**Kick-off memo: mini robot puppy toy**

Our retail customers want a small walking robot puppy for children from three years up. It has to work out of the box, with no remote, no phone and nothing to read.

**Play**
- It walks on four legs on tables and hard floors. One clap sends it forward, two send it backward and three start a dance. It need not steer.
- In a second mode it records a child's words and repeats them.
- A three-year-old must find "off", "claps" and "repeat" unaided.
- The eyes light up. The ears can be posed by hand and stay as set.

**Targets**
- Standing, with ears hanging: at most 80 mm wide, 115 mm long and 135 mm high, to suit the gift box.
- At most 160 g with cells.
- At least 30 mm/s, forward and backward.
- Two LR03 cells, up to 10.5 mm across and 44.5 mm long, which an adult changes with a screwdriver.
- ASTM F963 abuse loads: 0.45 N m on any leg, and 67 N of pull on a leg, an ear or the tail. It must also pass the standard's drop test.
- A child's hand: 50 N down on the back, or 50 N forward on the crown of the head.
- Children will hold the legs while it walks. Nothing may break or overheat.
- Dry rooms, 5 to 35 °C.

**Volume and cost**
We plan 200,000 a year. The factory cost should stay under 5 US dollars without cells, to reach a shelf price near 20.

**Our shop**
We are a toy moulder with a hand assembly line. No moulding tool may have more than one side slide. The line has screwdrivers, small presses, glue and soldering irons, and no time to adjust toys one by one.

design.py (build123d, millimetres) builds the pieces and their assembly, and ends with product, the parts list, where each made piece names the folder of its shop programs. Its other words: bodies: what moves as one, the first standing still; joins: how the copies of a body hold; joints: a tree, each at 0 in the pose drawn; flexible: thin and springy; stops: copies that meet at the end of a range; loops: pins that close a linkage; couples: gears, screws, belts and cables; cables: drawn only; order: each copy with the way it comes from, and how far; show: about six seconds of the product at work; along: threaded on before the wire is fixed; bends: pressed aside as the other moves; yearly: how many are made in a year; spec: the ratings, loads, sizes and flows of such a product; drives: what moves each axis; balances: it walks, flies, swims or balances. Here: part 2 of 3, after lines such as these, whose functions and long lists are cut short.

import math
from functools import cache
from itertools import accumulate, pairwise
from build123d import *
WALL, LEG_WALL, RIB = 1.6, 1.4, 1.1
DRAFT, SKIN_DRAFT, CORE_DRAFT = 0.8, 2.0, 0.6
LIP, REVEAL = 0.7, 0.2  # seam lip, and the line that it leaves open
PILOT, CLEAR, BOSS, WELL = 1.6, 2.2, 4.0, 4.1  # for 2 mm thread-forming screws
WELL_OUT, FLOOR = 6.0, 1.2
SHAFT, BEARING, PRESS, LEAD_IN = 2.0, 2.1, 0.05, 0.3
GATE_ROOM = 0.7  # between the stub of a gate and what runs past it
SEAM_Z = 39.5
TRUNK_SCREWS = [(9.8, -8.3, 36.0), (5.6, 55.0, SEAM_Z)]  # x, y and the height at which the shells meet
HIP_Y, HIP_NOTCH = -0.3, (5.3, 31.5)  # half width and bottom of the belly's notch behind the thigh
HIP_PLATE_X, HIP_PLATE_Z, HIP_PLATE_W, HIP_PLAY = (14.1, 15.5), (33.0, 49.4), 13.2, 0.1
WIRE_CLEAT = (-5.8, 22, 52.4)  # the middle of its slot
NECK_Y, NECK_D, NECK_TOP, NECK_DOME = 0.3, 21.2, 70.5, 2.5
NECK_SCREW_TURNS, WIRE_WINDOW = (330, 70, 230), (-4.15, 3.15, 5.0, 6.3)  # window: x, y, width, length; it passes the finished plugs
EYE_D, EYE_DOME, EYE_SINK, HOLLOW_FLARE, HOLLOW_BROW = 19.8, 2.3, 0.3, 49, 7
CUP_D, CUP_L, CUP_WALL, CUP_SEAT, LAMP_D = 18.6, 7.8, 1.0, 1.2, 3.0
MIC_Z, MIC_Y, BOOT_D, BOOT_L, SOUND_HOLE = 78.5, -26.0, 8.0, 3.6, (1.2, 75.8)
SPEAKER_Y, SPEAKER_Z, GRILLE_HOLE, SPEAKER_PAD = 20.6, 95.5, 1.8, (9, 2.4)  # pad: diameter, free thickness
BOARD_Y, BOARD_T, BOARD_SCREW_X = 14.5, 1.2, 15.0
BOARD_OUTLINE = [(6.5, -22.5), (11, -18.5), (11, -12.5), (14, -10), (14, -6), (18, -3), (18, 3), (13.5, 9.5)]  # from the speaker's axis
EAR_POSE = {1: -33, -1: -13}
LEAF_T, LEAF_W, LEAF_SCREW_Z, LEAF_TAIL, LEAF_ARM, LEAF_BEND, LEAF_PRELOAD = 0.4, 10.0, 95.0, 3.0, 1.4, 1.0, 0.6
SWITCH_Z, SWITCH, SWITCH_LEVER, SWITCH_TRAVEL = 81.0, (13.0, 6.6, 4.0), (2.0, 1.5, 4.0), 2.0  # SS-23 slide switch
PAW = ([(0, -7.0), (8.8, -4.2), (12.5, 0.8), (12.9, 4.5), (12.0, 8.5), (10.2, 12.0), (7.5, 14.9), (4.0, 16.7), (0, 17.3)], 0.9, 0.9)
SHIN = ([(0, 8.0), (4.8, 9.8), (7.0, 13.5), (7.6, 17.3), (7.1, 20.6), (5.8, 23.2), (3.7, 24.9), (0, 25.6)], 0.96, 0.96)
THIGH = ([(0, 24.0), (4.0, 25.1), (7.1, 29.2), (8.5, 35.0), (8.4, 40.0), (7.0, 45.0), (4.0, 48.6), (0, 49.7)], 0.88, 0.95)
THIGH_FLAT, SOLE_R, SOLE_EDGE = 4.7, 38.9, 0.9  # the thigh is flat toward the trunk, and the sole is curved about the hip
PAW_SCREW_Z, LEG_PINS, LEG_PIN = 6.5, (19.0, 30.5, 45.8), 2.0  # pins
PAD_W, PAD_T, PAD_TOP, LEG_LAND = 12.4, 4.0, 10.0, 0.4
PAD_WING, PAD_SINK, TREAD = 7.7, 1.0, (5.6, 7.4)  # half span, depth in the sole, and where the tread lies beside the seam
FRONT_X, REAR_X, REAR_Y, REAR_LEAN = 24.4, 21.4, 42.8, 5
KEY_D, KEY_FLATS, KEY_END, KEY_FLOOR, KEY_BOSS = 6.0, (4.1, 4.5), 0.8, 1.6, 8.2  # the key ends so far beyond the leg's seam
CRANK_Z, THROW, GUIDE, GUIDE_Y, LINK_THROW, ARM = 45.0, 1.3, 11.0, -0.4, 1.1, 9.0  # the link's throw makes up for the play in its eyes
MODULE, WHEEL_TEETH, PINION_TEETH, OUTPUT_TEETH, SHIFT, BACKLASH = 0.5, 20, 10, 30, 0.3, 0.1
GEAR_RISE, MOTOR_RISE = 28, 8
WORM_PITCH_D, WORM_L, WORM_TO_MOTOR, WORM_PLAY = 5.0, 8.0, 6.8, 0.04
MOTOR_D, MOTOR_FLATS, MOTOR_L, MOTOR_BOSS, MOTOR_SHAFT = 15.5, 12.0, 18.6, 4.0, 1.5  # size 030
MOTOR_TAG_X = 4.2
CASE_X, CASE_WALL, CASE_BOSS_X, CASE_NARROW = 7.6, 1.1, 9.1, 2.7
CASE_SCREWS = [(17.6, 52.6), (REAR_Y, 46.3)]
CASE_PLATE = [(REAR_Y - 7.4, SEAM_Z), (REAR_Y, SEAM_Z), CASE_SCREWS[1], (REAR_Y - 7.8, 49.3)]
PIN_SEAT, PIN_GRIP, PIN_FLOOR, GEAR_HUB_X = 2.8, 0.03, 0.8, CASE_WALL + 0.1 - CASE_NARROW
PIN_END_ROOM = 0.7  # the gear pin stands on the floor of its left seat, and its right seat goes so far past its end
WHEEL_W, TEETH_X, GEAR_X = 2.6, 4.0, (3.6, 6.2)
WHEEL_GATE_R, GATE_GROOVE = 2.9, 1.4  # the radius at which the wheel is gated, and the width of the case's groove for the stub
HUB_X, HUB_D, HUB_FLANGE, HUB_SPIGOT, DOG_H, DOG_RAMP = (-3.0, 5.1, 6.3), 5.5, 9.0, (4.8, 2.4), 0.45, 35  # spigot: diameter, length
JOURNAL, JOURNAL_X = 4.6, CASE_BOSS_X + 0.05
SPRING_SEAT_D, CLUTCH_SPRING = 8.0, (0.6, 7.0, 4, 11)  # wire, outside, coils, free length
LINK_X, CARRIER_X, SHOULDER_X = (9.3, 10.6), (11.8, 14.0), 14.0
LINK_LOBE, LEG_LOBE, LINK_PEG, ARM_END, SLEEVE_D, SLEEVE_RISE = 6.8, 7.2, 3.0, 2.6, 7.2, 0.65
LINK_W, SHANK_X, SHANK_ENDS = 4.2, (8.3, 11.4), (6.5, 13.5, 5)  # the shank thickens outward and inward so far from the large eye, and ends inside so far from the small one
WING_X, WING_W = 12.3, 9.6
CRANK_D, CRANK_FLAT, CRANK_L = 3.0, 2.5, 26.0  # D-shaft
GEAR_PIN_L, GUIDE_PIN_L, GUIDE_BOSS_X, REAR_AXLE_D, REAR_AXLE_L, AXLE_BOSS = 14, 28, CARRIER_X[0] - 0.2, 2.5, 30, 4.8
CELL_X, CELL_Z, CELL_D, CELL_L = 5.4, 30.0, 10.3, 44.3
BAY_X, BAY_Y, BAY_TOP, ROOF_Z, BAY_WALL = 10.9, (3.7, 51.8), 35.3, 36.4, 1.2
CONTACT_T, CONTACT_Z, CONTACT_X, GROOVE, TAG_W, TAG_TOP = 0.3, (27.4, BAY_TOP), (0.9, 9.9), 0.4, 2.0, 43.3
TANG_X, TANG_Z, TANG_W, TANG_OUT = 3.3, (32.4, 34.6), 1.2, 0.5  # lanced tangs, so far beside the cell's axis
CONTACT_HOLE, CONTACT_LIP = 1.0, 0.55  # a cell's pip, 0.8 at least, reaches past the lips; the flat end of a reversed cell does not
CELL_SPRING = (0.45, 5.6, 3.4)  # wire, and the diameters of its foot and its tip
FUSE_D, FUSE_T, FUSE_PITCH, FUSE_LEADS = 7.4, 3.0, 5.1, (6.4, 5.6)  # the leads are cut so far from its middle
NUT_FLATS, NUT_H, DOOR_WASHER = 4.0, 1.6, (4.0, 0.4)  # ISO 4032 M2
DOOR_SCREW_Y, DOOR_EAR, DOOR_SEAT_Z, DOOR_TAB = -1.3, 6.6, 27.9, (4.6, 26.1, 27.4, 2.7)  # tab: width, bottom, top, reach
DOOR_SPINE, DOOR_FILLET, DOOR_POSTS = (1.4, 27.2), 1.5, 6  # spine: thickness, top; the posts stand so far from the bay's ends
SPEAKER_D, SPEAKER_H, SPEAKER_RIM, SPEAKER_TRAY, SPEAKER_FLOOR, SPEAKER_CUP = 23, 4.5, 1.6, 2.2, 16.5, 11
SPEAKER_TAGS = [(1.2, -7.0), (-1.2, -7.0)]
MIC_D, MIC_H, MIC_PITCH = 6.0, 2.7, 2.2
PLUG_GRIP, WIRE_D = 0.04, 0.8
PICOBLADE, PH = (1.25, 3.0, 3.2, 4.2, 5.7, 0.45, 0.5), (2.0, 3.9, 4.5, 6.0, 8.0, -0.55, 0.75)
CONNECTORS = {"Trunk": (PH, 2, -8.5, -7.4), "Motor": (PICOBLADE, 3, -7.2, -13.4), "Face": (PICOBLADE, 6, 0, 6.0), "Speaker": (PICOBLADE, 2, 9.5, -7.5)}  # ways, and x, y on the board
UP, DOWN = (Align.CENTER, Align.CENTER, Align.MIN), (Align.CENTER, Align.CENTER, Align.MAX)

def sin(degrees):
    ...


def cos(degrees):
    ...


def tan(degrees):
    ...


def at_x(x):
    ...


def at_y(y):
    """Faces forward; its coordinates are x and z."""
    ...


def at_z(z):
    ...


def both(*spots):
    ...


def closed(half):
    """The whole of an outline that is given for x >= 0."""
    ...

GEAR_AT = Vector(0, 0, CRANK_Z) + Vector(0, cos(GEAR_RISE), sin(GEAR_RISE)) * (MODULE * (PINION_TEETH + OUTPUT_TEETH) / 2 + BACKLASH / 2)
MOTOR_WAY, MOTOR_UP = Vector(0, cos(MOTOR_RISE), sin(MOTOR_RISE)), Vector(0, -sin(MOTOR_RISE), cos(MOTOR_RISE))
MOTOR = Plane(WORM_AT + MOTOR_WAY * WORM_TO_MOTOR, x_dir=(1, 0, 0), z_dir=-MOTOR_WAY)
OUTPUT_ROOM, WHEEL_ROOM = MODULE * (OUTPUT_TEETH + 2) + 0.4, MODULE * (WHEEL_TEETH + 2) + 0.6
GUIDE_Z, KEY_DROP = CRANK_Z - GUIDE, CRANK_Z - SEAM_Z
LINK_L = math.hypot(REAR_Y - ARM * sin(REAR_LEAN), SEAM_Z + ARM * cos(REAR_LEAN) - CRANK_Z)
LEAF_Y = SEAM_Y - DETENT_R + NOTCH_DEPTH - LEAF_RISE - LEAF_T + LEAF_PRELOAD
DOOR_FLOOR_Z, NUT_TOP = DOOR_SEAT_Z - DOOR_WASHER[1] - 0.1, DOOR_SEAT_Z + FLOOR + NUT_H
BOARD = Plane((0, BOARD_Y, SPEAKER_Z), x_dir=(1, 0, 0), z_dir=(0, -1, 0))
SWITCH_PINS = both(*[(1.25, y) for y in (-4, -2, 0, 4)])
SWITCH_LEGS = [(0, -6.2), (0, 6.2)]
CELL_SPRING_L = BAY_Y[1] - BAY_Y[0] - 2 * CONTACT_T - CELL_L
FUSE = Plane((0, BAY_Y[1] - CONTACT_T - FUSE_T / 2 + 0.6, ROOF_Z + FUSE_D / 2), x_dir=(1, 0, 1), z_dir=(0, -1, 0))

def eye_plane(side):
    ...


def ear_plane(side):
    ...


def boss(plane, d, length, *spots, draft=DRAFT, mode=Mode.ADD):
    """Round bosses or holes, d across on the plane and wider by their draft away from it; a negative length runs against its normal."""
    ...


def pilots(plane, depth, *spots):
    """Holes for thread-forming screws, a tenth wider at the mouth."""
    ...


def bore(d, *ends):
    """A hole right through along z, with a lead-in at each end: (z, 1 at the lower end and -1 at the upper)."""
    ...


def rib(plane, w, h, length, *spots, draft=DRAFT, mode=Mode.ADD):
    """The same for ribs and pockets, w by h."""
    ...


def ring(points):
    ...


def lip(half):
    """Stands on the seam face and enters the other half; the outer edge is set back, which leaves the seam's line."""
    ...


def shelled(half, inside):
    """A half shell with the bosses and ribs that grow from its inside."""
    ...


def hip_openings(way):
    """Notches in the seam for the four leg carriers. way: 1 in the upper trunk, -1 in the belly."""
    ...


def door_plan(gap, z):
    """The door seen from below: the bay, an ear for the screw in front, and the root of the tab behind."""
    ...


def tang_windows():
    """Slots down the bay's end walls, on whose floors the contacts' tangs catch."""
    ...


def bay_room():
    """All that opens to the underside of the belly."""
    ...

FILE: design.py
def make_belly_shell():
    middle, length = sum(BAY_Y) / 2, BAY_Y[1] - BAY_Y[0]
    with BuildPart() as inside:
        rib(at_z(ROOF_Z), 2 * (BAY_X + BAY_WALL), length + 2 * BAY_WALL - 0.2, -16, (0, middle), draft=0.5)
        rib(at_z(ROOF_Z), 2, 2, -16, *both((CARRIER_X[0] + 0.75, BAY_Y[0] - BAY_WALL)), draft=-0.5, mode=Mode.SUBTRACT)  # room for the front carriers
        rib(at_z(ROOF_Z), 1, 2, -16, *both((WING_X + 0.1, BAY_Y[0] + 0.4)), draft=-0.5, mode=Mode.SUBTRACT)  # and for their wings
        boss(at_z(NUT_TOP), DOOR_EAR + 2 * RIB, -10, (0, DOOR_SCREW_Y))  # the gearbox shuts the nut in
        rib(at_z(DOOR_SEAT_Z + FLOOR), DOOR_EAR + 2 * RIB, 4, -8, (0, DOOR_SCREW_Y + 2))
        rib(at_z(DOOR_SEAT_Z + FLOOR), DOOR_EAR + 2 * (RIB + DOOR_FILLET), 2, -8, (0, BAY_Y[0] - DOOR_FILLET))
        rib(at_z(DOOR_TAB[1] - 0.05), DOOR_TAB[0] + 2, 5, -4, (0, BAY_Y[1] + BAY_WALL + 2))  # the tab's ledge
        for x, y, z in TRUNK_SCREWS:
            boss(at_z(z), WELL_OUT, -17, *both((x, y)))
        for way, x in ((1, HIP_PLATE_X[0] - RIB), (-1, WING_X + 0.1)):  # posts with the grooves for the hip plates
            rib(at_z(SEAM_Z - 1), 8, 2.4, -12, *both((x + 4, HIP_Y + way * (HIP_PLATE_W / 2 - 0.05))), draft=0.5)
        rib(at_z(ROOF_Z + 2.5), RIB, 16, -2.6, *both((CASE_X + 0.1 + RIB / 2, 22)))  # the gearbox stands between these
        rib(at_z(ROOF_Z + 2.5), 5, RIB, -2.6, (0, REAR_Y + AXLE_BOSS / 2 + 0.2 + RIB / 2))
        rib(at_z(ROOF_Z + 2.5), 5, RIB, -2.6, (0, FUSE.origin.Y - FUSE_T / 2 - 0.3 - RIB / 2))  # and the fuse behind this
        with BuildSketch(at_z(DOOR_SEAT_Z + FLOOR)):
            with Locations((0, DOOR_SCREW_Y)):
                RegularPolygon(NUT_FLATS / 2 + 0.06, 6, major_radius=False)
        extrude(amount=3, mode=Mode.SUBTRACT)
    with BuildPart() as belly:
        add(shelled("belly", inside.part))
        lip("belly")
        add(hip_openings(-1), mode=Mode.SUBTRACT)
        rib(at_z(HIP_PLATE_Z[0] - HIP_PLAY), HIP_PLATE_X[1] - HIP_PLATE_X[0] + HIP_PLAY, HIP_PLATE_W + HIP_PLAY, 8, *both((sum(HIP_PLATE_X) / 2, HIP_Y)),
            draft=CORE_DRAFT, mode=Mode.SUBTRACT)  # grooves for the hip plates
        add(bay_room(), mode=Mode.SUBTRACT)
        for x, y, z in TRUNK_SCREWS:
            boss(at_z(z), CLEAR, -FLOOR, *both((x, y)), draft=0, mode=Mode.SUBTRACT)
        boss(at_z(DOOR_SEAT_Z), CLEAR, FLOOR, (0, DOOR_SCREW_Y), draft=0, mode=Mode.SUBTRACT)
        rib(at_z(BAY_TOP), TAG_W + 0.3, 1, 2, *both((CELL_X, BAY_Y[1] - 0.5)), draft=0, mode=Mode.SUBTRACT)
        add(tang_windows(), mode=Mode.SUBTRACT)
        rib(at_z(DOOR_TAB[1] - 0.05), DOOR_TAB[0] + 0.3, 1.6, 1.4, (0, BAY_Y[1] + DOOR_TAB[3] - 0.6), draft=0, mode=Mode.SUBTRACT)  # room for the tab's tip
    return belly.part


def make_battery_door():
    width, bottom, top, reach = DOOR_TAB
    with BuildPart() as inside:
        boss(at_z(DOOR_SEAT_Z), DOOR_EAR - 0.4, -7, (0, DOOR_SCREW_Y))
        rib(at_z(top), width, BAY_WALL + 0.2, -5, (0, BAY_Y[1] + BAY_WALL / 2), draft=0.5)
        start, end = DOOR_SCREW_Y + 2.5, BAY_Y[1] + 0.1
        rib(at_z(DOOR_SPINE[1]), DOOR_SPINE[0], end - start, -4, (0, (start + end) / 2))  # runs from the screw to the tab, between the cells
        for y in (BAY_Y[0] + DOOR_POSTS, BAY_Y[1] - DOOR_POSTS):  # keep the cells up, and take their blow in a fall close to the door's ends
            rib(at_z(CELL_Z - 3.4), 2.6, RIB, -3, (0, y), draft=10)
    with BuildPart() as door:
        add(shelled("belly", inside.part))
        extrude(door_plan(0.1, DOOR_SEAT_Z + 3), -12, mode=Mode.INTERSECT)
        rib(at_z(bottom), width, reach, top - bottom, (0, BAY_Y[1] + reach / 2), draft=0)
        boss(at_y(BAY_Y[0]), CELL_D + 0.45, BAY_Y[0] - BAY_Y[1] + 0.4, *both((CELL_X, CELL_Z)), draft=0, mode=Mode.SUBTRACT)  # room for the fattest cells
        boss(at_z(DOOR_FLOOR_Z), DOOR_WASHER[0] + 0.2, 1, (0, DOOR_SCREW_Y), mode=Mode.SUBTRACT)
        boss(at_z(DOOR_FLOOR_Z - FLOOR), WELL + 0.2, -6, (0, DOOR_SCREW_Y), mode=Mode.SUBTRACT)
        boss(at_z(DOOR_FLOOR_Z), CLEAR, -FLOOR, (0, DOOR_SCREW_Y), draft=0, mode=Mode.SUBTRACT)
    return door.part


def contact(outline, tangs, springs):
    """A bought contact, seen from the cells, with its back on z = 0 and y up from their axes."""
    wire, foot, tip = CELL_SPRING
    low, high = (z - CELL_Z for z in TANG_Z)
    with BuildPart() as plate:
        with BuildSketch():
            Polygon(*closed([(x, z - CELL_Z) for x, z in outline]), align=None)
            with Locations((0, TAG_TOP - CELL_Z - 1.2)):
                Circle(CONTACT_HOLE / 2, mode=Mode.SUBTRACT)
        extrude(amount=CONTACT_T, dir=(0, 0, 1))
        for x in tangs:
            rib(Plane.XY, TANG_W + 0.1, high - low, CONTACT_T, (x, (low + high) / 2), draft=0, mode=Mode.SUBTRACT)
            with BuildSketch(at_x(x)):
                Polygon((high, 0), (high, CONTACT_T), (low, CONTACT_T - TANG_OUT), (low, -TANG_OUT), align=None)
            extrude(amount=TANG_W / 2, both=True)
        with Locations(at_z(CONTACT_T)):
            for x in springs:
                with Locations((x, 0)):
                    Cone(foot / 2, tip / 2, CELL_SPRING_L, align=UP)
                    Cone(foot / 2 - wire, tip / 2 - wire, CELL_SPRING_L, align=UP, mode=Mode.SUBTRACT)
    return plate.part


def terminal_outline():
    half, (low, high) = CONTACT_X[1] - CELL_X, CONTACT_Z
    return [(half, low), (half, high - 0.5), (half - 0.5, high), (TAG_W / 2, high), (TAG_W / 2, TAG_TOP)]


def make_bridge_contact():
    """Joins the two cells in series."""
    half, (low, high) = CONTACT_X[1], CONTACT_Z
    return contact([(half, low), (half, high - 0.5), (half - 0.5, high)], (CELL_X + TANG_X, -CELL_X - TANG_X), [-CELL_X])


def make_terminal_contact():
    """The plus pole; its solder tag stands up through the bay's roof."""
    return contact(terminal_outline(), (TANG_X, -TANG_X), [])


def make_spring_contact():
    """The minus pole."""
    return contact(terminal_outline(), (TANG_X, -TANG_X), [0])


def make_fuse():
    """Its long lead is soldered to the plus tag, so that no wire is unfused."""
    with BuildPart() as fuse:
        Cylinder(FUSE_D / 2, FUSE_T)
        fillet(fuse.edges().filter_by(GeomType.CIRCLE), 0.6)
        for way, length in zip((-1, 1), FUSE_LEADS):
            boss(at_x(0), 0.5, length, (way * FUSE_PITCH / 2, way * (FUSE_T / 2 - 0.85)), draft=0)
    return fuse.part


# ---------------------------------------------------------------- legs: z points outward, y up, from the hip

def bulb(form, side, inset):
    rows, outside, inside = form
    outline = Edge.make_spline([Vector(r, z - SEAM_Z) for r, z in closed(rows)], periodic=True)
    rings = []
    for k in range(25):
        point, way = outline @ (0.008 + 0.484 * k / 24), outline % (0.008 + 0.484 * k / 24)
        long, wide = (point.X * share - inset * way.Y for share in (1, outside if side > 0 else inside))
        rings.append(ring([Vector(long * sin(about), point.Y + inset * way.X, -side * wide * cos(about)) for about in range(0, 360, 15)]))
    return Solid.make_loft(rings)


@cache
def leg_solid(side, inset=0.0):
    """The outer (1) or inner (-1) half of a leg, so far inside the skin."""
    with BuildPart() as leg:
        add(bulb(THIGH, side, inset))
        if side < 0:
            split(bisect_by=at_z(inset - THIGH_FLAT))
        add(bulb(SHIN, side, inset))
        add(bulb(PAW, side, inset))
        boss(at_z(side * (-1 if inset else REVEAL / 4)), 2 * (SOLE_R - inset), side * 14, draft=-1, mode=Mode.INTERSECT)
        if not inset:
            fillet(leg.faces().filter_by(GeomType.CONE).edges().filter_by(GeomType.BSPLINE), SOLE_EDGE)
    return leg.part


def pad_slot():
    """The room for the pad's tongue, and the recess in the sole for its wings."""
    with BuildPart() as slot:
        for side in (1, -1):
            with BuildPart():
                rib(at_z(side * (PAD_WING + 0.1)), PAD_W + 0.1, 4, -side * (PAD_WING + 0.1), (0, -SOLE_R))
                boss(Plane.XY, 2 * (SOLE_R - PAD_SINK - 0.1), side * (PAD_WING + 1), mode=Mode.SUBTRACT)
        rib(at_z(-PAD_T / 2), PAD_W + 0.1, 23.8, PAD_T, (0, -8.1 - SEAM_Z), draft=0)
    return slot.part


def leg_half(side, inside):
    with BuildPart() as shelf:  # backs the pad's wing
        rib(Plane.XY, PAD_W + 2 * RIB, 8, side * 12, (0, -SOLE_R))
        boss(Plane.XY, 2 * (SOLE_R - PAD_SINK - LEG_WALL), side * 12, draft=-1, mode=Mode.SUBTRACT)
    with BuildPart() as room:
        add(leg_solid(side, LEG_WALL))
        add([inside, shelf.part], mode=Mode.SUBTRACT)
    with BuildPart() as half:
        add(leg_solid(side))
        if side < 0:  # the halves meet and are cemented on this land, behind the seam's line
            extrude(section(leg_solid(side, LEG_LAND), at_z(-REVEAL / 4), mode=Mode.PRIVATE), REVEAL / 2, (0, 0, 1))
        add(room.part, mode=Mode.SUBTRACT)
        add(pad_slot(), mode=Mode.SUBTRACT)
    return half.part


def key(end, length, play=0.0):
    """Four tapered flats, which the hip screw draws home in their socket."""
    with BuildPart() as taper:
        rib(at_z(end), *(flats + 2 * play for flats in KEY_FLATS), -length, draft=0.5)
        boss(at_z(end), KEY_D - 0.2 + 2 * play, -length, draft=0.5, mode=Mode.INTERSECT)
    return taper.part


def make_outer_leg_half():
    screw, pins = (0, PAW_SCREW_Z - SEAM_Z), [(0, z - SEAM_Z) for z in LEG_PINS]
    with BuildPart() as inside:
        boss(Plane.XY, BOSS, 12, screw)
        boss(Plane.XY, LEG_PIN + 1.8, 9, *pins)
        rib(at_z(PAD_T / 2), 10, RIB, 10, (0, screw[1] + 0.1))  # the pad lies against this
        pilots(at_z(-PAD_T / 2), 14, screw)
        boss(Plane.XY, LEG_PIN, 9, *pins, draft=-CORE_DRAFT, mode=Mode.SUBTRACT)
    with BuildPart() as half:
        add(leg_half(1, inside.part))
        boss(at_z(-PAD_T / 2), BOSS, PAD_T / 2 + REVEAL / 4, screw, draft=0)
        pilots(at_z(-PAD_T / 2), PAD_T / 2 + REVEAL / 4, screw)
    return half.part


def make_inner_leg_half():
    screw, pins = (0, PAW_SCREW_Z - SEAM_Z), [(0, z - SEAM_Z) for z in LEG_PINS]
    with BuildPart() as inside:
        boss(at_z(-PAD_T / 2), WELL_OUT, -11, screw)
        rib(at_z(-PAD_T / 2), BOSS, 2.4, -11, (0, screw[1] - WELL_OUT / 2))  # ties the well to the sole
        boss(Plane.XY, LEG_PIN + 0.5, -8, *pins)
        boss(Plane.XY, KEY_BOSS, -6)
    with BuildPart() as half:
        add(leg_half(-1, inside.part))
        boss(at_z(-REVEAL / 4), LEG_PIN - 0.1, 2.4, *pins, draft=0)
        chamfer(half.edges().group_by(Axis.Z)[-1], 0.3)
        boss(at_z(-REVEAL / 4), KEY_BOSS - 0.1, KEY_END + KEY_FLOOR + REVEAL / 4, draft=0)
        add(key(KEY_END, 7, 0.02), mode=Mode.SUBTRACT)
        boss(at_z(KEY_END), CLEAR, KEY_FLOOR, draft=0, mode=Mode.SUBTRACT)
        boss(at_z(-PAD_T / 2 - FLOOR), WELL - 0.1, -11, screw, draft=0.5, mode=Mode.SUBTRACT)
        boss(at_z(-PAD_T / 2), CLEAR, -FLOOR, screw, draft=0, mode=Mode.SUBTRACT)
    return half.part


def make_sole_pad():
    """It hangs on the paw's screw boss. Its tread is curved about the hip, and lies inboard on the front paws and outboard on the rear ones:
    that brings the diagonals, on which the puppy stands in turn, under its centre of mass."""
    back, face = SOLE_R - PAD_SINK, SOLE_R - 0.1
    with BuildPart() as pad:
        with BuildSketch(Plane.XZ):
            Polygon((back - 0.1, 0), (back, -PAD_WING), (face - 0.15, -PAD_WING), (face, TREAD[0] - 1.2), (SEAM_Z, TREAD[0]), (SEAM_Z, TREAD[1]),
                    (SEAM_Z - 0.3, PAD_WING), (back, PAD_WING), align=None)
        revolve(axis=Axis.Z)
        with BuildPart(mode=Mode.INTERSECT):
            for side in (1, -1):
                rib(at_z(side * PAD_WING), PAD_W - 0.1, 4, -side * PAD_WING, (0, -SOLE_R), draft=0.6)
        with BuildSketch() as tongue:
            Polygon(*closed([(PAD_W / 2, -SEAM_Z), (PAD_W / 2, 5 - SEAM_Z), (3, PAD_TOP + 0.5 - SEAM_Z)]), align=None)
            fillet(tongue.vertices().sort_by(Axis.Y)[2:], 0.6)
            Circle(back + 0.4, mode=Mode.INTERSECT)
            with Locations((0, PAW_SCREW_Z - SEAM_Z)):
                Circle(BOSS / 2, mode=Mode.SUBTRACT)
        extrude(amount=PAD_T / 2, both=True)
    return pad.part


# ---------------------------------------------------------------- leg drive; wheels and levers have their axis along z

def gear_outline(teeth, shift=0.0):
    """Involute teeth, 20 degrees, with the first tooth on +x."""
    pitch = MODULE * teeth / 2
    base, tip, root = pitch * cos(20), pitch + MODULE * (0.95 + shift), pitch - MODULE * (1.25 - shift)

    def half_angle(radius):
        roll = math.acos(min(base / radius, 1))
        return math.degrees((MODULE * (math.pi / 2 + 2 * shift * tan(20)) - BACKLASH / 2) / (2 * pitch) + tan(20) - math.radians(20) - math.tan(roll) + roll)

    start = max(base, root)
    radii = [start + (tip - start) * k / 4 for k in range(5)]
    edges = []
    for k in range(teeth):
        def spot(radius, side, middle=360 * k / teeth):
            return Vector(radius, 0).rotate(Axis.Z, middle + side * half_angle(radius))
        edges += [Edge.make_spline([spot(r, side) for r in radii]) for side in (-1, 1)]
        edges += [Edge.make_line(spot(tip, -1), spot(tip, 1)), Edge.make_line(spot(root, 1), spot(root, -1, 360 * (k + 1) / teeth))]
        if root < start:
            edges += [Edge.make_line(spot(root, side), spot(start, side)) for side in (-1, 1)]
    return Face(Wire(edges))


def make_worm():
    """One start, right-handed; a gap is centred on +y at z = 0."""
    lead, tip, root = math.pi * MODULE, WORM_PITCH_D / 2 + 0.9 * MODULE, WORM_PITCH_D / 2 - 1.2 * MODULE
    gap = [(r, lead / 4 + WORM_PLAY / 2 + (r - WORM_PITCH_D / 2) * tan(20)) for r in (root, tip + 0.1)]
    with BuildPart(mode=Mode.PRIVATE) as groove:
        with BuildSketch(Plane.XZ):
            Polygon(*[(r, w) for r, w in gap], *[(r, -w) for r, w in reversed(gap)], align=None)
        with BuildLine():
            Helix(lead, lead, root)
        sweep(is_frenet=True)
    with BuildPart() as worm:
        Cylinder(tip, WORM_L, rotation=(0, 0, 45))
        for turn in range(-4, 3):
            with Locations(Pos(0, 0, turn * lead) * Rot(0, 0, 90)):
                add(groove.part, mode=Mode.SUBTRACT)
        bore(MOTOR_SHAFT - PRESS, (-WORM_L / 2, 1))
    return worm.part


def make_compound_gear():
    with BuildPart() as gear:
        extrude(gear_outline(WHEEL_TEETH), WHEEL_W / 2, (0, 0, 1), both=True)
        extrude(gear_outline(PINION_TEETH, SHIFT), GEAR_X[1], (0, 0, 1))
        boss(Plane.XY, BOSS, GEAR_HUB_X, draft=0)
        bore(BEARING, (GEAR_X[1], -1))
    return gear.part

def dogs(grow=0.0):
    """Four greased ridges with sloping flanks: they carry the torque, and ride out of their grooves when a leg is held."""
    with BuildPart() as ridges:
        for turn in (0, 90):
            with BuildSketch(Plane.XZ.rotated((0, 0, turn))):
                Polygon(*closed([(0.3 + (DOG_H + 0.05) / tan(DOG_RAMP) + 2 * grow, HUB_X[1] + 0.05), (0.3, HUB_X[1] - DOG_H - 2 * grow)]), align=None)
            extrude(amount=HUB_FLANGE / 2 - 0.3 + 4 * grow, both=True)
    return ridges.part


def crank_section(z, grow=0.0):
    """The D of the crank shaft, with its flat toward +y."""
    with BuildSketch(at_z(z)) as shape:
        Circle((CRANK_D + grow) / 2)
        with Locations((0, CRANK_FLAT - (CRANK_D - grow) / 2)):
            Rectangle(CRANK_D, CRANK_D, align=(Align.CENTER, Align.MIN), mode=Mode.SUBTRACT)
    return shape.sketch


def make_output_gear():
    with BuildPart() as gear:
        teeth = at_z(TEETH_X) * Rot(0, 0, GEAR_RISE + 180 / OUTPUT_TEETH) * gear_outline(OUTPUT_TEETH, -SHIFT)
        extrude(teeth, GEAR_X[1] - TEETH_X, (0, 0, 1))  # set back, so that it clears the worm as the clutch slips
        boss(at_z(GEAR_X[0]), HUB_FLANGE + 1.4, TEETH_X - GEAR_X[0], draft=0)
        boss(at_z(HUB_X[1]), HUB_FLANGE + 2 * GATE_ROOM, 2, draft=0, mode=Mode.SUBTRACT)  # clears the gate on the hub's flange
        add(dogs(0.02), mode=Mode.SUBTRACT)
        bore(HUB_D + 0.15, (GEAR_X[0], 1))
    return gear.part


def journal(side):
    """Hub and spring seat make a spool that runs in the gearbox; the crank shaft slides through it, and the eccentrics shut it in."""
    with BuildPart() as sleeve:
        boss(at_z(side * HUB_X[2]), JOURNAL, side * (JOURNAL_X - HUB_X[2]), draft=0)
        chamfer(sleeve.edges().sort_by(Axis.Z)[-1 if side > 0 else 0], 0.15)
    return sleeve.part


def make_clutch_hub():
    flat = HUB_X[2] - 3  # the bore's flat lies under the flange, and a ramp leads the shaft on to it
    with BuildPart() as hub:
        boss(at_z(HUB_X[0]), HUB_SPIGOT[0], -HUB_SPIGOT[1], draft=0)
        chamfer(hub.edges().sort_by(Axis.Z)[0], 0.15)
        boss(at_z(HUB_X[1]), HUB_D, HUB_X[0] - HUB_X[1], draft=-0.6)
        boss(at_z(HUB_X[1]), HUB_FLANGE, HUB_X[2] - HUB_X[1], draft=0)
        add([journal(1), dogs()])
        extrude(crank_section(flat, 0.05), 3, mode=Mode.SUBTRACT)
        boss(at_z(flat), CRANK_D + 0.05, -10, draft=0.6, mode=Mode.SUBTRACT)
        boss(at_z(HUB_X[2]), CRANK_D + 0.05, 3, draft=0, mode=Mode.SUBTRACT)
        boss(at_z(HUB_X[2]), CRANK_D + 0.05, -0.6, draft=-45, mode=Mode.SUBTRACT)
        boss(at_z(JOURNAL_X - LEAD_IN), CRANK_D + 0.05, LEAD_IN, draft=20, mode=Mode.SUBTRACT)
    return hub.part


def make_spring_seat():
    """Pressed on the hub's spigot up to its shoulder, which sets the spring's length."""
    socket, floor = HUB_SPIGOT[0] - 0.08, HUB_X[0] - HUB_SPIGOT[1] - 0.1
    with BuildPart() as seat:
        boss(at_z(HUB_X[0]), SPRING_SEAT_D, -HUB_X[0] - HUB_X[2], draft=-DRAFT)
        add(journal(-1))
        boss(at_z(floor), socket, 3, draft=0, mode=Mode.SUBTRACT)
        boss(at_z(HUB_X[0] - LEAD_IN), socket, LEAD_IN, draft=15, mode=Mode.SUBTRACT)
        bore(CRANK_D + 0.05, (floor, -1))
    return seat.part


def make_clutch_spring():
    wire, outside = CLUTCH_SPRING[:2]
    with BuildPart() as tube:
        Cylinder(outside / 2, GEAR_X[0] - HUB_X[0], align=UP)
        Hole(outside / 2 - wire)
    return tube.part


def pin(length, d=SHAFT):
    with BuildPart() as rod:
        Cylinder(d / 2, length, align=UP)
        chamfer(rod.edges().filter_by(GeomType.CIRCLE), 0.2)
    return rod.part


def make_crank_shaft():
    """Its flat drives the eccentrics, and holds them half a turn apart."""
    with BuildPart() as shaft:
        add(pin(CRANK_L, CRANK_D))
        extrude(crank_section(0), CRANK_L, (0, 0, 1), mode=Mode.INTERSECT)
    return shaft.part


def make_guide_pin():
    """Knurled in its two seats; the slots of the front carriers slide on its smooth ends."""
    return pin(GUIDE_PIN_L)


def make_rear_axle():
    """Knurled in its two seats; the rear carriers rock on its smooth ends."""
    return pin(REAR_AXLE_L, REAR_AXLE_D)


def make_eccentric():
    """Two lobes half a turn apart: the outer carries the front leg, the inner drives the link to the rear leg. It is pressed on to the floor of its bore."""
    with BuildPart() as eccentric:
        boss(at_z(CASE_BOSS_X + 0.1), LINK_LOBE, LINK_X[1] - CASE_BOSS_X + 0.05, (-LINK_THROW, 0), draft=0)
        boss(at_z(LINK_X[1] + 0.15), LEG_LOBE + 2 * THROW + 0.4, CARRIER_X[0] - LINK_X[1] - 0.3, draft=0)
        boss(at_z(CARRIER_X[0] - 0.15), LEG_LOBE, CARRIER_X[1] - CARRIER_X[0], (THROW, 0), draft=0)
        chamfer([eccentric.edges().sort_by(Axis.Z)[k] for k in (0, -1)], 0.2)
        extrude(crank_section(CRANK_L / 2, -PRESS), -CRANK_L / 2, mode=Mode.SUBTRACT)
        loft([crank_section(CASE_BOSS_X + 0.1, LEAD_IN), crank_section(CASE_BOSS_X + 0.1 + LEAD_IN, -PRESS)], ruled=True, mode=Mode.SUBTRACT)
    return eccentric.part


def make_side_link():
    """Thin only where it passes the eccentric's flange and the gearbox; it buckles at 75 N, and a forced leg gives it 50."""
    outer, inner, short = SHANK_ENDS
    with BuildSketch(at_z(LINK_X[0])) as outline:
        Circle(LINK_LOBE / 2 + 1.4)
        with Locations((LINK_L, 0)):
            Circle(LINK_PEG / 2 + 1.2)
        Rectangle(LINK_L, LINK_W, align=(Align.MIN, Align.CENTER))
        fillet(outline.vertices().filter_by(lambda v: abs(abs(v.Y) - LINK_W / 2) < 0.01), 2)
        Circle(LINK_LOBE / 2 + 0.1, mode=Mode.SUBTRACT)
        with Locations((LINK_L, 0)):
            Circle(LINK_PEG / 2 + 0.1, mode=Mode.SUBTRACT)
    with BuildPart() as link:
        extrude(outline.sketch, SHANK_X[1] - LINK_X[0])
        boss(at_z(LINK_X[1]), 2 * outer, 1, draft=30, mode=Mode.SUBTRACT)
        with BuildSketch(at_z(LINK_X[0])), Locations((inner, 0)):
            RectangleRounded(LINK_L - inner - short, LINK_W, 1, align=(Align.MIN, Align.CENTER))
        extrude(amount=SHANK_X[0] - LINK_X[0])
    return link.part


def leg_key(start, leg_x, drop=0.0):
    """The stem that carries a leg: its key takes the torque, and a screw in its end holds the leg."""
    end, shoulder = leg_x + KEY_END, leg_x - THIGH_FLAT - 0.1
    boss(at_z(start), KEY_D, shoulder - start, (0, -drop), draft=-0.5)
    with Locations((0, -drop)):
        add(key(end, end - shoulder))
    pilots(at_z(end), -5.4, (0, -drop))


def make_front_carrier():
    """Its eye rides on the eccentric, and its fork slides on the guide pin; wings stiffen the fork and bear on the hip plate."""
    foot = -GUIDE - THROW - 0.7
    with BuildPart() as carrier:
        wing = [(WING_W / 2, foot), (WING_W / 2, foot + 3.5), (WING_W / 2 - 0.4, -KEY_DROP), (WING_W / 2 - 0.4, 0)]
        for x, flank, corner in ((CARRIER_X[0], [(2.7, foot), (3.2, 0)], 1.6), (WING_X, wing, 3.0)):
            with BuildSketch(at_z(x)) as outline:
                Polygon(*closed(flank), align=None)
                fillet(outline.vertices().group_by(Axis.Y)[0], corner)
            extrude(amount=CARRIER_X[1] - x)
        boss(at_z(CARRIER_X[0]), LEG_LOBE + 4, CARRIER_X[1] - CARRIER_X[0], draft=0)
        with BuildSketch(at_z(CARRIER_X[0])):
            Circle(LEG_LOBE / 2 + 0.1)
            with Locations((0, -GUIDE - THROW)):
                SlotCenterToCenter(4 * THROW + 0.4, SHAFT + 0.2, rotation=90)
        extrude(amount=3, mode=Mode.SUBTRACT)
        leg_key(CARRIER_X[1], FRONT_X, KEY_DROP)
        boss(at_z(CARRIER_X[0]), 1.8, 6.8, (0, -KEY_DROP), draft=-DRAFT, mode=Mode.SUBTRACT)  # cored out
    return carrier.part


def make_rear_carrier():
    """It rocks on the rear axle; its sleeve is set high, to clear the battery bay and to lie behind the upper trunk's wall."""
    with BuildPart() as carrier:
        with BuildSketch(at_z(CASE_X + 0.1)):
            with Locations((0, SLEEVE_RISE)):
                Circle(SLEEVE_D / 2)
            with Locations((0, ARM)):
                Circle(ARM_END)
            Polygon(*closed([(SLEEVE_D / 2 - 0.1, SLEEVE_RISE), (ARM_END - 0.1, ARM)]), align=None)
        extrude(amount=CASE_BOSS_X - CASE_X - 0.1)
        boss(at_z(SHOULDER_X), SLEEVE_D - 0.12, CASE_BOSS_X - SHOULDER_X - 0.2, (0, SLEEVE_RISE), draft=0.5)
        rib(at_z(CARRIER_X[0]), 2.4, 3, CASE_BOSS_X - CARRIER_X[0], (0, ARM / 2))  # braces the arm
        boss(at_z(CASE_BOSS_X), LINK_PEG, SHANK_X[1] - CASE_BOSS_X + 0.5, (0, ARM), draft=0)
        chamfer(carrier.edges().filter_by(GeomType.CIRCLE).filter_by(lambda e: e.center().Y > ARM - 2).sort_by(Axis.Z)[-1], 0.3)
        leg_key(SHOULDER_X, REAR_X)
        boss(at_z(CASE_X), REAR_AXLE_D + 0.1, REAR_AXLE_L / 2 - CASE_X + 0.6, draft=0, mode=Mode.SUBTRACT)
    return carrier.part


def motor_frame(x):
    """Across the gearbox at x, measured along the motor's axis from its front face."""
    return Plane(MOTOR.origin + Vector(x, 0, 0), x_dir=MOTOR_WAY, z_dir=(1, 0, 0))


def gear_chambers(side, grow, mode):
    deep = CASE_X - CASE_WALL + grow
    narrow = deep if side > 0 else CASE_NARROW - CASE_WALL + grow
    worm = WORM_PITCH_D / 2 + 0.9 + grow
    boss(at_x(side * deep), OUTPUT_ROOM + 2 * grow, -side * deep, (0, CRANK_Z), mode=mode)
    boss(at_x(side * narrow), WHEEL_ROOM + 2 * grow, -side * narrow, (GEAR_AT.Y, GEAR_AT.Z), mode=mode)
    rib(motor_frame(side * (deep if side > 0 else worm)), WORM_L + 2.4 + 2 * grow, 2 * worm, -side * (deep if side > 0 else worm), (-WORM_TO_MOTOR + 0.4, 0), mode=mode)
    rib(motor_frame(side * deep), MOTOR_L + 0.1 + 2 * grow, MOTOR_FLATS + 2 * grow, -side * deep, (MOTOR_L / 2, 0), draft=0.5, mode=mode)


def pin_seats():
    """The guide pin and the rear axle: their diameters, and how far out the case carries each."""
    return [((GUIDE_Y, GUIDE_Z), SHAFT, GUIDE_BOSS_X), ((REAR_Y, SEAM_Z), REAR_AXLE_D, CASE_X)]


def gearbox_half(side):
    first, second = CASE_SCREWS
    narrow = CASE_X if side > 0 else CASE_NARROW
    with BuildPart() as case:
        gear_chambers(side, CASE_WALL, Mode.ADD)
        boss(at_x(side * CASE_BOSS_X), LINK_LOBE + 2 * LINK_THROW + 0.8, -side * 2, (0, CRANK_Z), draft=0)  # bears the crank, and backs the link's eye
        boss(at_x(side * GUIDE_BOSS_X), BOSS + 0.1, -side * GUIDE_BOSS_X, (GUIDE_Y, GUIDE_Z), draft=0.5)
        rib(at_x(side * (CASE_X - 0.1)), 2, 3, -side * (CASE_X - 0.1), (GUIDE_Y, GUIDE_Z + 2))
        with BuildSketch(at_x(0)), Locations((DOOR_SCREW_Y, NUT_TOP + 0.1)):  # keeps the door's nut square on its seat, and lets the screw's tip through
            Rectangle(NUT_FLATS + 0.6, GUIDE_Z - NUT_TOP, align=(Align.CENTER, Align.MIN))
            Rectangle(CLEAR + 0.2, 1, align=(Align.CENTER, Align.MIN), mode=Mode.SUBTRACT)
        extrude(amount=side * (NUT_FLATS / 2 + 0.4))
        if side < 0:  # the cleat, which grips the four wires and relieves their soldered ends
            x, y, z = WIRE_CLEAT
            rib(at_x(x - 1), WALL, 2 * (WIRE_D + RIB), 1 - x, (y, z))
            rib(at_x(x + WIRE_D + 0.1), WALL + 1, 2 * WIRE_D, -3, (y, z), draft=0, mode=Mode.SUBTRACT)
        boss(at_x(side * narrow), BOSS, -side * narrow, first)
        rib(at_x(side * (narrow - 0.1)), 3, 3, -side * (narrow - 0.1), (first[0] - 1.6, first[1] - 1.6))
        boss(at_x(side * CASE_X), WELL_OUT if side < 0 else BOSS, -side * CASE_X, second)
        boss(at_x(side * CASE_X), AXLE_BOSS, -side * CASE_X, (REAR_Y, SEAM_Z))
        rib(at_x(side * (CASE_X - 0.1)), RIB, second[1] - SEAM_Z, -side * (CASE_X - 0.1), (REAR_Y, (second[1] + SEAM_Z) / 2))
        rib(at_x(side * (CASE_X - 0.1)), 7, RIB, -side * (CASE_X - 0.1), (REAR_Y - 4, SEAM_Z + 0.3))
        rib(at_x(side * (CASE_X - 0.1)), RIB, 2, -side * (CASE_X - 0.1), (REAR_Y - 7.5, ROOF_Z + 2.5))
        rib(at_x(side * (CASE_X - 0.1)), RIB, 3, -side * (CASE_X - 0.1), (REAR_Y, ROOF_Z + 1))  # foot
        with BuildSketch(at_x(side * CASE_X)):
            Polygon(*CASE_PLATE, align=None)
        extrude(amount=CASE_WALL, dir=(-side, 0, 0))
        boss_end = CASE_BOSS_X - (GEAR_PIN_L + PIN_END_ROOM + 2 * PIN_FLOOR) * (side < 0)
        boss(at_x(boss_end), BOSS + 0.4, side * narrow - boss_end, (GEAR_AT.Y, GEAR_AT.Z), draft=0)
        gear_chambers(side, 0, Mode.SUBTRACT)
        if side < 0:  # the stub of the wheel's gate runs in this groove, outside the thrust face
            with BuildSketch(at_x(-WHEEL_W / 2 - GATE_ROOM)), Locations((GEAR_AT.Y, GEAR_AT.Z)):
                Circle(WHEEL_GATE_R + GATE_GROOVE / 2)
                Circle(WHEEL_GATE_R - GATE_GROOVE / 2, mode=Mode.SUBTRACT)
            extrude(amount=GATE_ROOM, mode=Mode.SUBTRACT)
        window = 2 * math.sqrt((MOTOR_D / 2) ** 2 - (CASE_X - CASE_WALL) ** 2) + 0.1  # its edges locate the can
        rib(motor_frame(0), MOTOR_L + 0.1, window, side * 9, (MOTOR_L / 2, 0), draft=0, mode=Mode.SUBTRACT)
        boss(MOTOR.offset(-0.5), MOTOR_BOSS + 0.05, 2.5, draft=0, mode=Mode.SUBTRACT)
        rib(motor_frame(side * 5.6), 3, MOTOR_BOSS + 0.6, -side * 5.6, (MOTOR_L + 0.5, 0), mode=Mode.SUBTRACT)  # for the motor's tags
        rib(at_x(0), 60, 4, side * 8, (BAY_Y[0] - BAY_WALL + 29.8, ROOF_Z - 2), draft=0.5, mode=Mode.SUBTRACT)  # it stands on the bay's roof
        through = dict(draft=0, mode=Mode.SUBTRACT)
        boss(at_x(0), JOURNAL + 0.15, side * 13, (0, CRANK_Z), **through)
        boss(at_x(side * (CASE_X - CASE_WALL + LEAD_IN)), JOURNAL + 0.15, -side * LEAD_IN, (0, CRANK_Z), draft=30, mode=Mode.SUBTRACT)
        boss(at_x(0), SHAFT - PIN_GRIP, boss_end - side * PIN_FLOOR, (GEAR_AT.Y, GEAR_AT.Z), **through)
        for spot, d, reach in pin_seats():  # the long pins are tight at the outer end, and a taper leads them there
            boss(at_x(0), d - PIN_GRIP, side * reach, spot, **through)
            boss(at_x(side * (reach - PIN_SEAT)), d + 0.04, side * (PIN_SEAT - reach), spot, mode=Mode.SUBTRACT)
        if side > 0:
            pilots(at_x(0), CASE_X, *CASE_SCREWS)
        else:
            boss(at_x(0), CLEAR, -CASE_NARROW, *CASE_SCREWS, **through)
            boss(at_x(-FLOOR), WELL, -8, second, mode=Mode.SUBTRACT)
    return case.part


def make_left_gearbox_half():
    return gearbox_half(1)


def make_right_gearbox_half():
    return gearbox_half(-1)


# ---------------------------------------------------------------- board and bought parts

def connector_pins(name):
    (pitch, *_), ways, _, _ = CONNECTORS[name]
    return [(pitch * (k - (ways - 1) / 2), 0) for k in range(ways)]


def make_main_board():
    with BuildPart() as board:
        with BuildSketch() as outline:
            Polygon(*closed(BOARD_OUTLINE), align=None)
            with Locations(*both((BOARD_SCREW_X, 0))):
                Circle(CLEAR / 2, mode=Mode.SUBTRACT)
            with Locations((0, SWITCH_Z - SPEAKER_Z)):
                with Locations(*SWITCH_PINS):
                    Circle(0.45, mode=Mode.SUBTRACT)
                with Locations(*SWITCH_LEGS):
                    Circle(0.7, mode=Mode.SUBTRACT)
            for name, ((*_, hole), _, x, y) in CONNECTORS.items():
                with Locations((x, y)), Locations(*connector_pins(name)):
                    Circle(hole / 2, mode=Mode.SUBTRACT)
        extrude(amount=BOARD_T, dir=(0, 0, 1))
    return board.part


def make_socket(name):
    (pitch, ends, deep, high, _, y, hole), ways, _, _ = CONNECTORS[name]
    wide = pitch * (ways - 1) + ends
    with BuildPart() as socket:
        rib(Plane.XY, wide, deep, high, (0, y), draft=0)
        rib(at_z(1), wide - 1, deep - 1, high, (0, y), draft=0, mode=Mode.SUBTRACT)
        rib(at_z(2), 1, 1, high, (0, y + deep / 2 - 0.25), draft=0, mode=Mode.SUBTRACT)  # keyway
        rib(Plane.XY, 0.64 * hole, 0.64 * hole, -2.3, *connector_pins(name), draft=0)
    return socket.part


def make_plug(name):
    (pitch, ends, deep, high, mated, y, _), ways, _, _ = CONNECTORS[name]
    wide = pitch * (ways - 1) + ends
    with BuildPart() as plug:
        rib(at_z(1), wide - 1, deep - 1 + PLUG_GRIP, mated - 1, (0, y), draft=0)
        rib(at_z(2), 0.9, 0.5, mated - 2, (0, y + deep / 2 - 0.25), draft=0)  # key
        rib(at_z(mated), wide - 0.1, deep, -0.8, (0, y), draft=0)  # grip
    return plug.part


def make_switch():
    length, width, height = SWITCH
    with BuildPart() as body:
        Box(width, length, height, align=UP)
        rib(at_z(height), SWITCH_LEVER[1] + 0.2, SWITCH_LEVER[0] + 2 * SWITCH_TRAVEL + 0.6, -1, draft=0, mode=Mode.SUBTRACT)
        rib(Plane.XY, 0.4, 0.6, -2.6, *SWITCH_PINS, draft=0)
        rib(Plane.XY, 1.1, 0.3, -2.6, *SWITCH_LEGS, draft=0)
    return body.part


def make_switch_lever():
    with BuildPart() as lever:
        rib(at_z(SWITCH[2] - 0.95), SWITCH_LEVER[1], SWITCH_LEVER[0], SWITCH_LEVER[2] + 0.95, draft=0)
    return lever.part


def make_motor():
    with BuildPart() as motor:
        Cylinder(MOTOR_D / 2, MOTOR_L, align=DOWN)
        Box(MOTOR_D + 1, MOTOR_FLATS, MOTOR_L, align=DOWN, mode=Mode.INTERSECT)
        chamfer(motor.edges().group_by(Axis.Z)[-1], 0.4)
        boss(Plane.XY, MOTOR_BOSS, 1.4, draft=0)
        boss(at_z(-MOTOR_L), MOTOR_BOSS, -1.2, draft=0)
        rib(at_z(-MOTOR_L), 0.3, 1.6, -2.6, *both((MOTOR_TAG_X, 0)), draft=0)
        boss(at_z(1.4), MOTOR_SHAFT + 0.04, -6, draft=0, mode=Mode.SUBTRACT)
    return motor.part


def make_motor_shaft():
    with BuildPart() as shaft:
        boss(at_z(-4.55), MOTOR_SHAFT, 4.55 + WORM_TO_MOTOR + WORM_L / 2 - 0.8, draft=0)
        chamfer(shaft.edges().sort_by(Axis.Z)[-1], 0.15)
    return shaft.part


def make_motor_capacitor():
    """A ceramic disc across the motor's tags."""
    with BuildPart() as capacitor:
        boss(at_z(-0.9), 4, 1.8, (0, 1.2), draft=0)
        fillet(capacitor.edges().filter_by(GeomType.CIRCLE), 0.7)
        boss(at_x(0.15 - MOTOR_TAG_X), 0.5, 2 * MOTOR_TAG_X - 0.3, draft=0)
    return capacitor.part


def make_speaker():
    mouth, floor = SPEAKER_D / 2 - SPEAKER_RIM - 0.8, SPEAKER_FLOOR / 2
    with BuildPart() as speaker:
        with BuildSketch(Plane.XZ):  # dome, cone, gasket, basket and magnet cup
            Polygon((0, -0.7), (2.5, -0.9), (4, -1.5), (mouth, -0.4), (SPEAKER_D / 2 - SPEAKER_RIM, -0.4), (SPEAKER_D / 2 - SPEAKER_RIM, 0), (SPEAKER_D / 2, 0),
                    (SPEAKER_D / 2, -1), (mouth + 0.5, -1), (floor + 0.4, -SPEAKER_TRAY - 0.5), (SPEAKER_CUP / 2, -SPEAKER_TRAY - 0.5), (SPEAKER_CUP / 2, -SPEAKER_H), (0, -SPEAKER_H), align=None)
        revolve(axis=Axis.Z)
        rib(at_z(-SPEAKER_TRAY - 0.5), 1.8, 1.8, -0.7, *SPEAKER_TAGS, draft=0)
    return speaker.part


def make_microphone():
    with BuildPart() as microphone:
        Cylinder(MIC_D / 2, MIC_H, align=UP)
        fillet(microphone.edges().filter_by(GeomType.CIRCLE), 0.2)
        boss(at_z(MIC_H), 4.4, 0.2, draft=0)  # dust cloth
        boss(Plane.XY, 1.3, -0.2, *both((MIC_PITCH / 2, 0)), draft=0)
    return microphone.part


def make_eye_lamp():
    with BuildPart() as lamp:
        Cylinder(LAMP_D / 2, 5.16, align=UP)
        fillet(lamp.edges().sort_by(Axis.Z)[-1], 1.4)
        Cylinder(1.9, 1, align=UP)
        rib(Plane.XY, 0.5, 0.5, -4, *both((1.25, 0)), draft=0)
    return lamp.part


def make_cell():
    with BuildPart() as cell:
        Cylinder(CELL_D / 2, CELL_L - 1.2, align=UP)
        chamfer(cell.edges().filter_by(GeomType.CIRCLE), 0.4)
        Cylinder(1.85, CELL_L, align=UP)
    return cell.part


def make_screw(length, head=(3.8, 1.66), point=1.6):
    with BuildPart() as screw:
        with BuildSketch(Plane.XZ):
            Polygon((0, -length), (0.2 if point > 1 else 0.75, -length), (1, point - length), (1, 0), (head[0] / 2, 0), (head[0] / 2, 0.55 * head[1]), (1.3, head[1]), (0, head[1]), align=None)
        revolve(axis=Axis.Z)
        for size in ((2, 0.5), (0.5, 2)):  # cross recess
            rib(at_z(head[1]), *size, -1, draft=0, mode=Mode.SUBTRACT)
    return screw.part


def make_door_nut():
    with BuildPart() as nut:
        with BuildSketch():
            RegularPolygon(NUT_FLATS / 2, 6, major_radius=False)
            Circle(1, mode=Mode.SUBTRACT)
        extrude(amount=NUT_H)
    return nut.part


def make_door_washer():
    """Grips the screw's thread behind the door, so that the screw stays in the door."""
    with BuildPart() as washer:
        Cylinder(DOOR_WASHER[0] / 2, DOOR_WASHER[1], align=UP)
        Hole(0.98)  # sold with a bore of 1.8, which the thread opens
    return washer.part


# ---------------------------------------------------------------- where the pieces sit

SIDES = {1: "left", -1: "right"}
FORWARD, BACK, UPWARD, DOWNWARD, ACROSS = (0, -1, 0), (0, 1, 0), (0, 0, 1), (0, 0, -1), (1, 0, 0)


def facing(point, way):
    return Location(Plane(point, z_dir=way))


def across(y, z, turn=0.0, side=1, x=0.0):
    """For a piece whose axis lies across the puppy and points out on that side; a positive turn swings a leg back."""
    return Pos(x, y, z) * Rot(turn, 0, 0) * Rot(0, 0, 90 - 90 * side) * Location(Plane.YZ)


def lobe(side, throw):
    """The middle of a lobe that lies so far behind the crank shaft on the left, and opposite on the right."""
    return side * throw, CRANK_Z


def front_swing(side):
    y, z = lobe(side, THROW)
    return -math.degrees(math.atan2(y - GUIDE_Y, z - GUIDE_Z))


def rear_swing(side):
    y, z = lobe(side, -LINK_THROW)
    reach = math.hypot(REAR_Y - y, z - SEAM_Z)
    return math.degrees(math.atan2(REAR_Y - y, z - SEAM_Z) - math.acos((ARM ** 2 + reach ** 2 - LINK_L ** 2) / (2 * ARM * reach)))


def arm_peg(side):
    return REAR_Y - ARM * sin(rear_swing(side)), SEAM_Z + ARM * cos(rear_swing(side))


def link_place(side):
    (y, z), (peg_y, peg_z) = lobe(side, -LINK_THROW), arm_peg(side)
    return across(y, z, math.degrees(math.atan2(peg_z - z, peg_y - y))) * Rot(90 - 90 * side, 0, 0)


def ear_place(side):
    return Pos(ear_plane(side).origin) * Location((0, 0, 0), ear_plane(side).z_dir, side * EAR_POSE[side])


FRONT_CARRIERS = [across(*lobe(side, THROW), front_swing(side), side) for side in SIDES]
REAR_CARRIERS = [across(REAR_Y, SEAM_Z, rear_swing(side), side) for side in SIDES]
LEGS = [place * Pos(0, -KEY_DROP, FRONT_X) for place in FRONT_CARRIERS] + [place * Pos(0, 0, REAR_X) for place in REAR_CARRIERS]
LEG_NAMES = [f"{end} {name} leg" for end in ("front", "rear") for name in SIDES.values()]
CRANK = across(0, CRANK_Z)
WORM_TURN = WHEEL_TEETH * (GEAR_RISE - MOTOR_RISE - 90) % 360
EYES = [Location(eye_plane(side).offset(-EYE_SINK)) for side in SIDES]
LAMPS = [eye * Pos(0, 0, -CUP_L - 1) for eye in EYES]
MICROPHONE = Location(at_y(MIC_Y + BOOT_L)) * Pos(0, MIC_Z)
SPEAKER = Location(Plane((0, SPEAKER_Y, SPEAKER_Z), x_dir=(-1, 0, 0), z_dir=BACK))
SWITCH_PLACE = Location(BOARD) * Pos(0, SWITCH_Z - SPEAKER_Z, BOARD_T)
SOCKETS = {name: Location(BOARD) * Pos(x, y, BOARD_T) for name, (_, _, x, y) in CONNECTORS.items()}
LEAF = Location(Plane((0, LEAF_Y, LEAF_SCREW_Z), x_dir=DOWNWARD, z_dir=BACK))
CELL_ENDS = (BAY_Y[0] + CONTACT_T, BAY_Y[1] - CONTACT_T)


# ---------------------------------------------------------------- wiring
# Every lead comes with its plug on. The two from the trunk are gripped on the gearbox only, and slide through the neck's window as the back is put on or taken off.

def spot(place, *point):
    return tuple((place * Pos(*point)).position)


def plug_way(name, k):
    *_, mated, y, _ = CONNECTORS[name][0]
    return Vector(spot(SOCKETS[name], connector_pins(name)[k][0], y, mated))


def wire(colour, *runs):
    """A stranded 28 AWG wire; each run is a body and its points."""
    points = [(body, Vector(point)) for body, *run in runs for point in run]
    ways = [(points[min(k + 1, len(points) - 1)][1] - point).normalized() + (point - points[max(k - 1, 0)][1]).normalized() if 0 < k < len(points) - 1
            else points[1][1] - point if k == 0 else point - points[-2][1] for k, (_, point) in enumerate(points)]
    return {"d": WIRE_D, "finish": f"{colour} plastic",
            "through": [[body, [round(v, 2) for v in point], [round(v, 2) for v in way.normalized()]] for (body, point), way in zip(points, ways)]}


def neck_wire(colour, lane, end, *start):
    """Through the cleat, up the neck close to its pivot, and in a level loop to its plug."""
    out, up = (way * WIRE_D / 2 for way in lane)
    cleat, x, y, z = Vector(WIRE_CLEAT) + Vector(out, 0, up), WIRE_WINDOW[0] + out, WIRE_WINDOW[1] + up, end.Z + 1.4 + 1.2 * out
    return wire(colour, ("trunk", *start, *(cleat + Vector(0, along, 0) for along in (3, 0, -3)), cleat + Vector(0.1, -8, 0.8), (x - 0.9, 8.5, 54.2 + up),
                         (x, y + 0.6, 58.5), (x, y, 63), (x, y, NECK_TOP + 2.5)),
                ("head", (x, y - 0.6, z - 5), (x, -3, z), (-7.5, -9.8, z), (-12.6, -8.2, z), (end.X - 4.5, -2, z), end + Vector(-0.4, -3, 0), end))


def cell_wire(colour, k):
    """The red one starts on the fuse, the black one on the minus tag."""
    if k:
        start = Vector(-CELL_X, CELL_ENDS[1], TAG_TOP - 1.2)
        run = start + Vector(0, -2, 1.6), (-5.8, 47, 48.2), (-6.2, 42.5, 51.8)
    else:
        start = Vector(spot(Location(FUSE), FUSE_LEADS[1], FUSE_PITCH / 2, FUSE_T / 2 - 0.85))
        run = start + Vector(1.6, -1.6, 1.5), (4.4, 44.5, 49.6), (1.8, 40.4, 52.2), (-2.6, 38, 54.4)
    x = WIRE_CLEAT[0] + (0.5 - k) * WIRE_D
    return neck_wire(colour, (1 - 2 * k, 1), plug_way("Trunk", k), start, *run, (x, 33.5, 54.7), (x, 29, 53.8))


def motor_wire(colour, k, side):
    tag, x = Vector(spot(Location(MOTOR), side * MOTOR_TAG_X, 0.8, -MOTOR_L - 2)), WIRE_CLEAT[0] + side * WIRE_D / 2
    return neck_wire(colour, (side, -1), plug_way("Motor", k), tag, tag + Vector(-0.3, 0.5, 3), (side * 2.6 - 2.4, 36.4 + side / 2, 53.2), (x + 0.8 + 0.8 * side, 32.5, 53.7), (x, 29, 53.0))


def lamp_wire(colour, k, side, lead):
    start, lamp, up = plug_way("Face", k), LAMPS[side < 0], side * lead / 2
    loop = [(side * x, y, z + up) for x, y, z in ((7, -4, 102.5), (13, -7, 102), (19, -2, 100.5), (18.5, 6, 100), (12, 9.5, 99.5), (6.5, 5.5, 98), (4.5, -1, 94.5))]
    return wire(colour, ("head", start, start + Vector(side * 0.3, -4, 0), *loop, *(spot(lamp, lead * 1.25, 0, -back) for back in (7, 4))))


def microphone_wire(colour, k, side):
    start, end = plug_way("Face", k), Vector(spot(MICROPHONE, side * MIC_PITCH / 2, 0, -0.2))
    loop = [(side * x, y, z) for x, y, z in ((0.8, -8, 102.5), (1.2, -14, 108), (1.8, -8.5, 114), (2.4, -2.5, 109), (3, -8, 103.6), (5.5, -14.5, 101.5), (7.8, -19, 96), (8.2, -20.4, 88), (7.6, -20.8, 82))]
    return wire(colour, ("head", start, start + Vector(0, -5, 0), *loop, end + Vector(side * 3, 1.4, 0.4), end))


def speaker_wire(colour, k):
    start, end = plug_way("Speaker", k), Vector(spot(SPEAKER, *SPEAKER_TAGS[k], -SPEAKER_TRAY - 1.2))
    z, radius = end.Z + 0.5 + k, (17 - start.X) / 2
    bend = [(17 - radius * (1 + cos(turn)), start.Y - 3 - radius * sin(turn), start.Z + (z - start.Z) * turn / 180) for turn in range(0, 181, 45)]
    return wire(colour, ("head", start, *bend, (16.6, 13.5, z), (13, 16.4, z - 0.3), (7, 16.3, z - 1.4), end + Vector(2, -1.3, -0.6 + 0.6 * k), end))


def copies(name, count):
    return [f"{name}-{k + 1}" for k in range(count)]


def made(name, material, finish):
    return name, {"folder": name.lower().replace(" ", "_"), "material": material, "finish": finish}


def put(names, way=None, travel=20, **more):
    step = {"put": [names] if isinstance(names, str) else names, **more}
    return {**step, "from": list(way), "travel": travel} if way else step


def ear_copies(k):
    return [("Left ear-1", "Right ear-1")[k], f"Ear ring-{k + 1}", f"Ear cap-{k + 1}"]


def leg_copies(k):
    carrier = f"Front carrier-{k + 1}" if k < 2 else f"Rear carrier-{k - 1}"
    return [carrier] + [f"{name}-{k + 1}" for name in ("Inner leg half", "Hip screw", "Sole pad", "Outer leg half", "Paw screw")]


def leg_group(k):
    carrier, inner, hip_screw, pad, outer, paw_screw = leg_copies(k)
    out, back = ((way * (-1) ** k, 0, 0) for way in (1, -1))
    return {"group": LEG_NAMES[k], "steps": [put(outer), put(pad, back), put("@" + LEG_NAMES[k] + " hip", back), put(paw_screw, back)]}, \
           {"group": LEG_NAMES[k] + " hip", "steps": [put(inner), put(carrier, back), put(hip_screw, out)]}


def hinge(name, on, moves, y, z, x=0.0, axis=ACROSS, **more):
    return {"name": name, "type": "hinge", "on": on, "moves": moves, "at": [x, y, z], "axis": list(axis), **more}


WHITE, BLUE, TAN = "#f6f5f1 plastic", "#1470c0 plastic", "#a8844a plastic"
SCREWS = ("Head screw", "Board screw", "Leaf screw", "Neck screw", "Trunk screw", "Hip screw", "Paw screw")
MOTOR_NAME = "brushed DC motor 030, 3 V, 9000 rpm, 0.6 mN m, 0.9 A at stall, knurled shaft"
SWITCH_NAME = "slide switch DP3T SS-23, 2 mm a step, lever 4, 0.5 A"
CONTACT_NAME = "AAA battery contact, nickel-plated steel 0.3, with retaining tangs"
SERIES = {PICOBLADE: ("PicoBlade 53047", "PicoBlade 51021", "1.25 mm, 1 A"), PH: ("JST B2B-PH-K", "JST PHR-2", "2 mm, 2 A")}
RATIO = WHEEL_TEETH * OUTPUT_TEETH / PINION_TEETH

product = {
    "name": "Mini robot puppy",
    "yearly": 200000,

    "pieces": {
        **dict([*(made(name, "ABS", WHITE) for name in ("Face shell", "Rear head shell", "Neck", "Upper trunk", "Belly shell", "Battery door", "Light cup", "Ear cap", "Tail plug")),
                *(made(name, "ABS", BLUE) for name in ("Outer leg half", "Inner leg half", "Collar", "Left ear", "Right ear")),
                *(made(name, "TPE", "#1470c0 rubber") for name in ("Tail", "Sole pad")),
                *(made(name, "acetal (POM)", TAN) for name in ("Front carrier", "Rear carrier", "Side link")),
                *(made(name, "PA6", TAN) for name in ("Eccentric", "Hip plate")),
                *(made(name, "acetal (POM)", "white plastic") for name in ("Left gearbox half", "Right gearbox half", "Worm", "Output gear", "Spring seat")),
                *(made(name, "PA6", "#e8e0c8 plastic") for name in ("Compound gear", "Clutch hub")),
                made("Nose", "ABS", "#1c1a1a plastic"), made("Microphone boot", "TPE", "black rubber"),
                made("Eye lens", "PC", "#221e22 plastic")]),  # smoked, so that the lamp shines through it
        **dict(made(name, "cold-heading steel C10C", "nickel") for name in ("Crank shaft", "Guide pin", "Rear axle")),
        "Clutch spring": {"folder": "clutch_spring", "material": "stainless steel 304", "finish": "stainless steel"},
        **{name: {"bought": f"{CONTACT_NAME}, {kind}", "material": "spring steel", "finish": "nickel", "grams": grams} for name, kind, grams in (
            ("Bridge contact", "double plate with one conical spring 6 long", 0.5), ("Terminal contact", "plate with solder tag", 0.2),
            ("Spring contact", "plate with solder tag and conical spring 6 long", 0.3))},
        "Fuse": {"bought": "resettable fuse, radial PTC, 0.5 A hold, 1 A trip", "material": "epoxy", "finish": "#d8b030 plastic", "grams": 0.3},
        "Ear ring": {"bought": "ORING 6x1"},
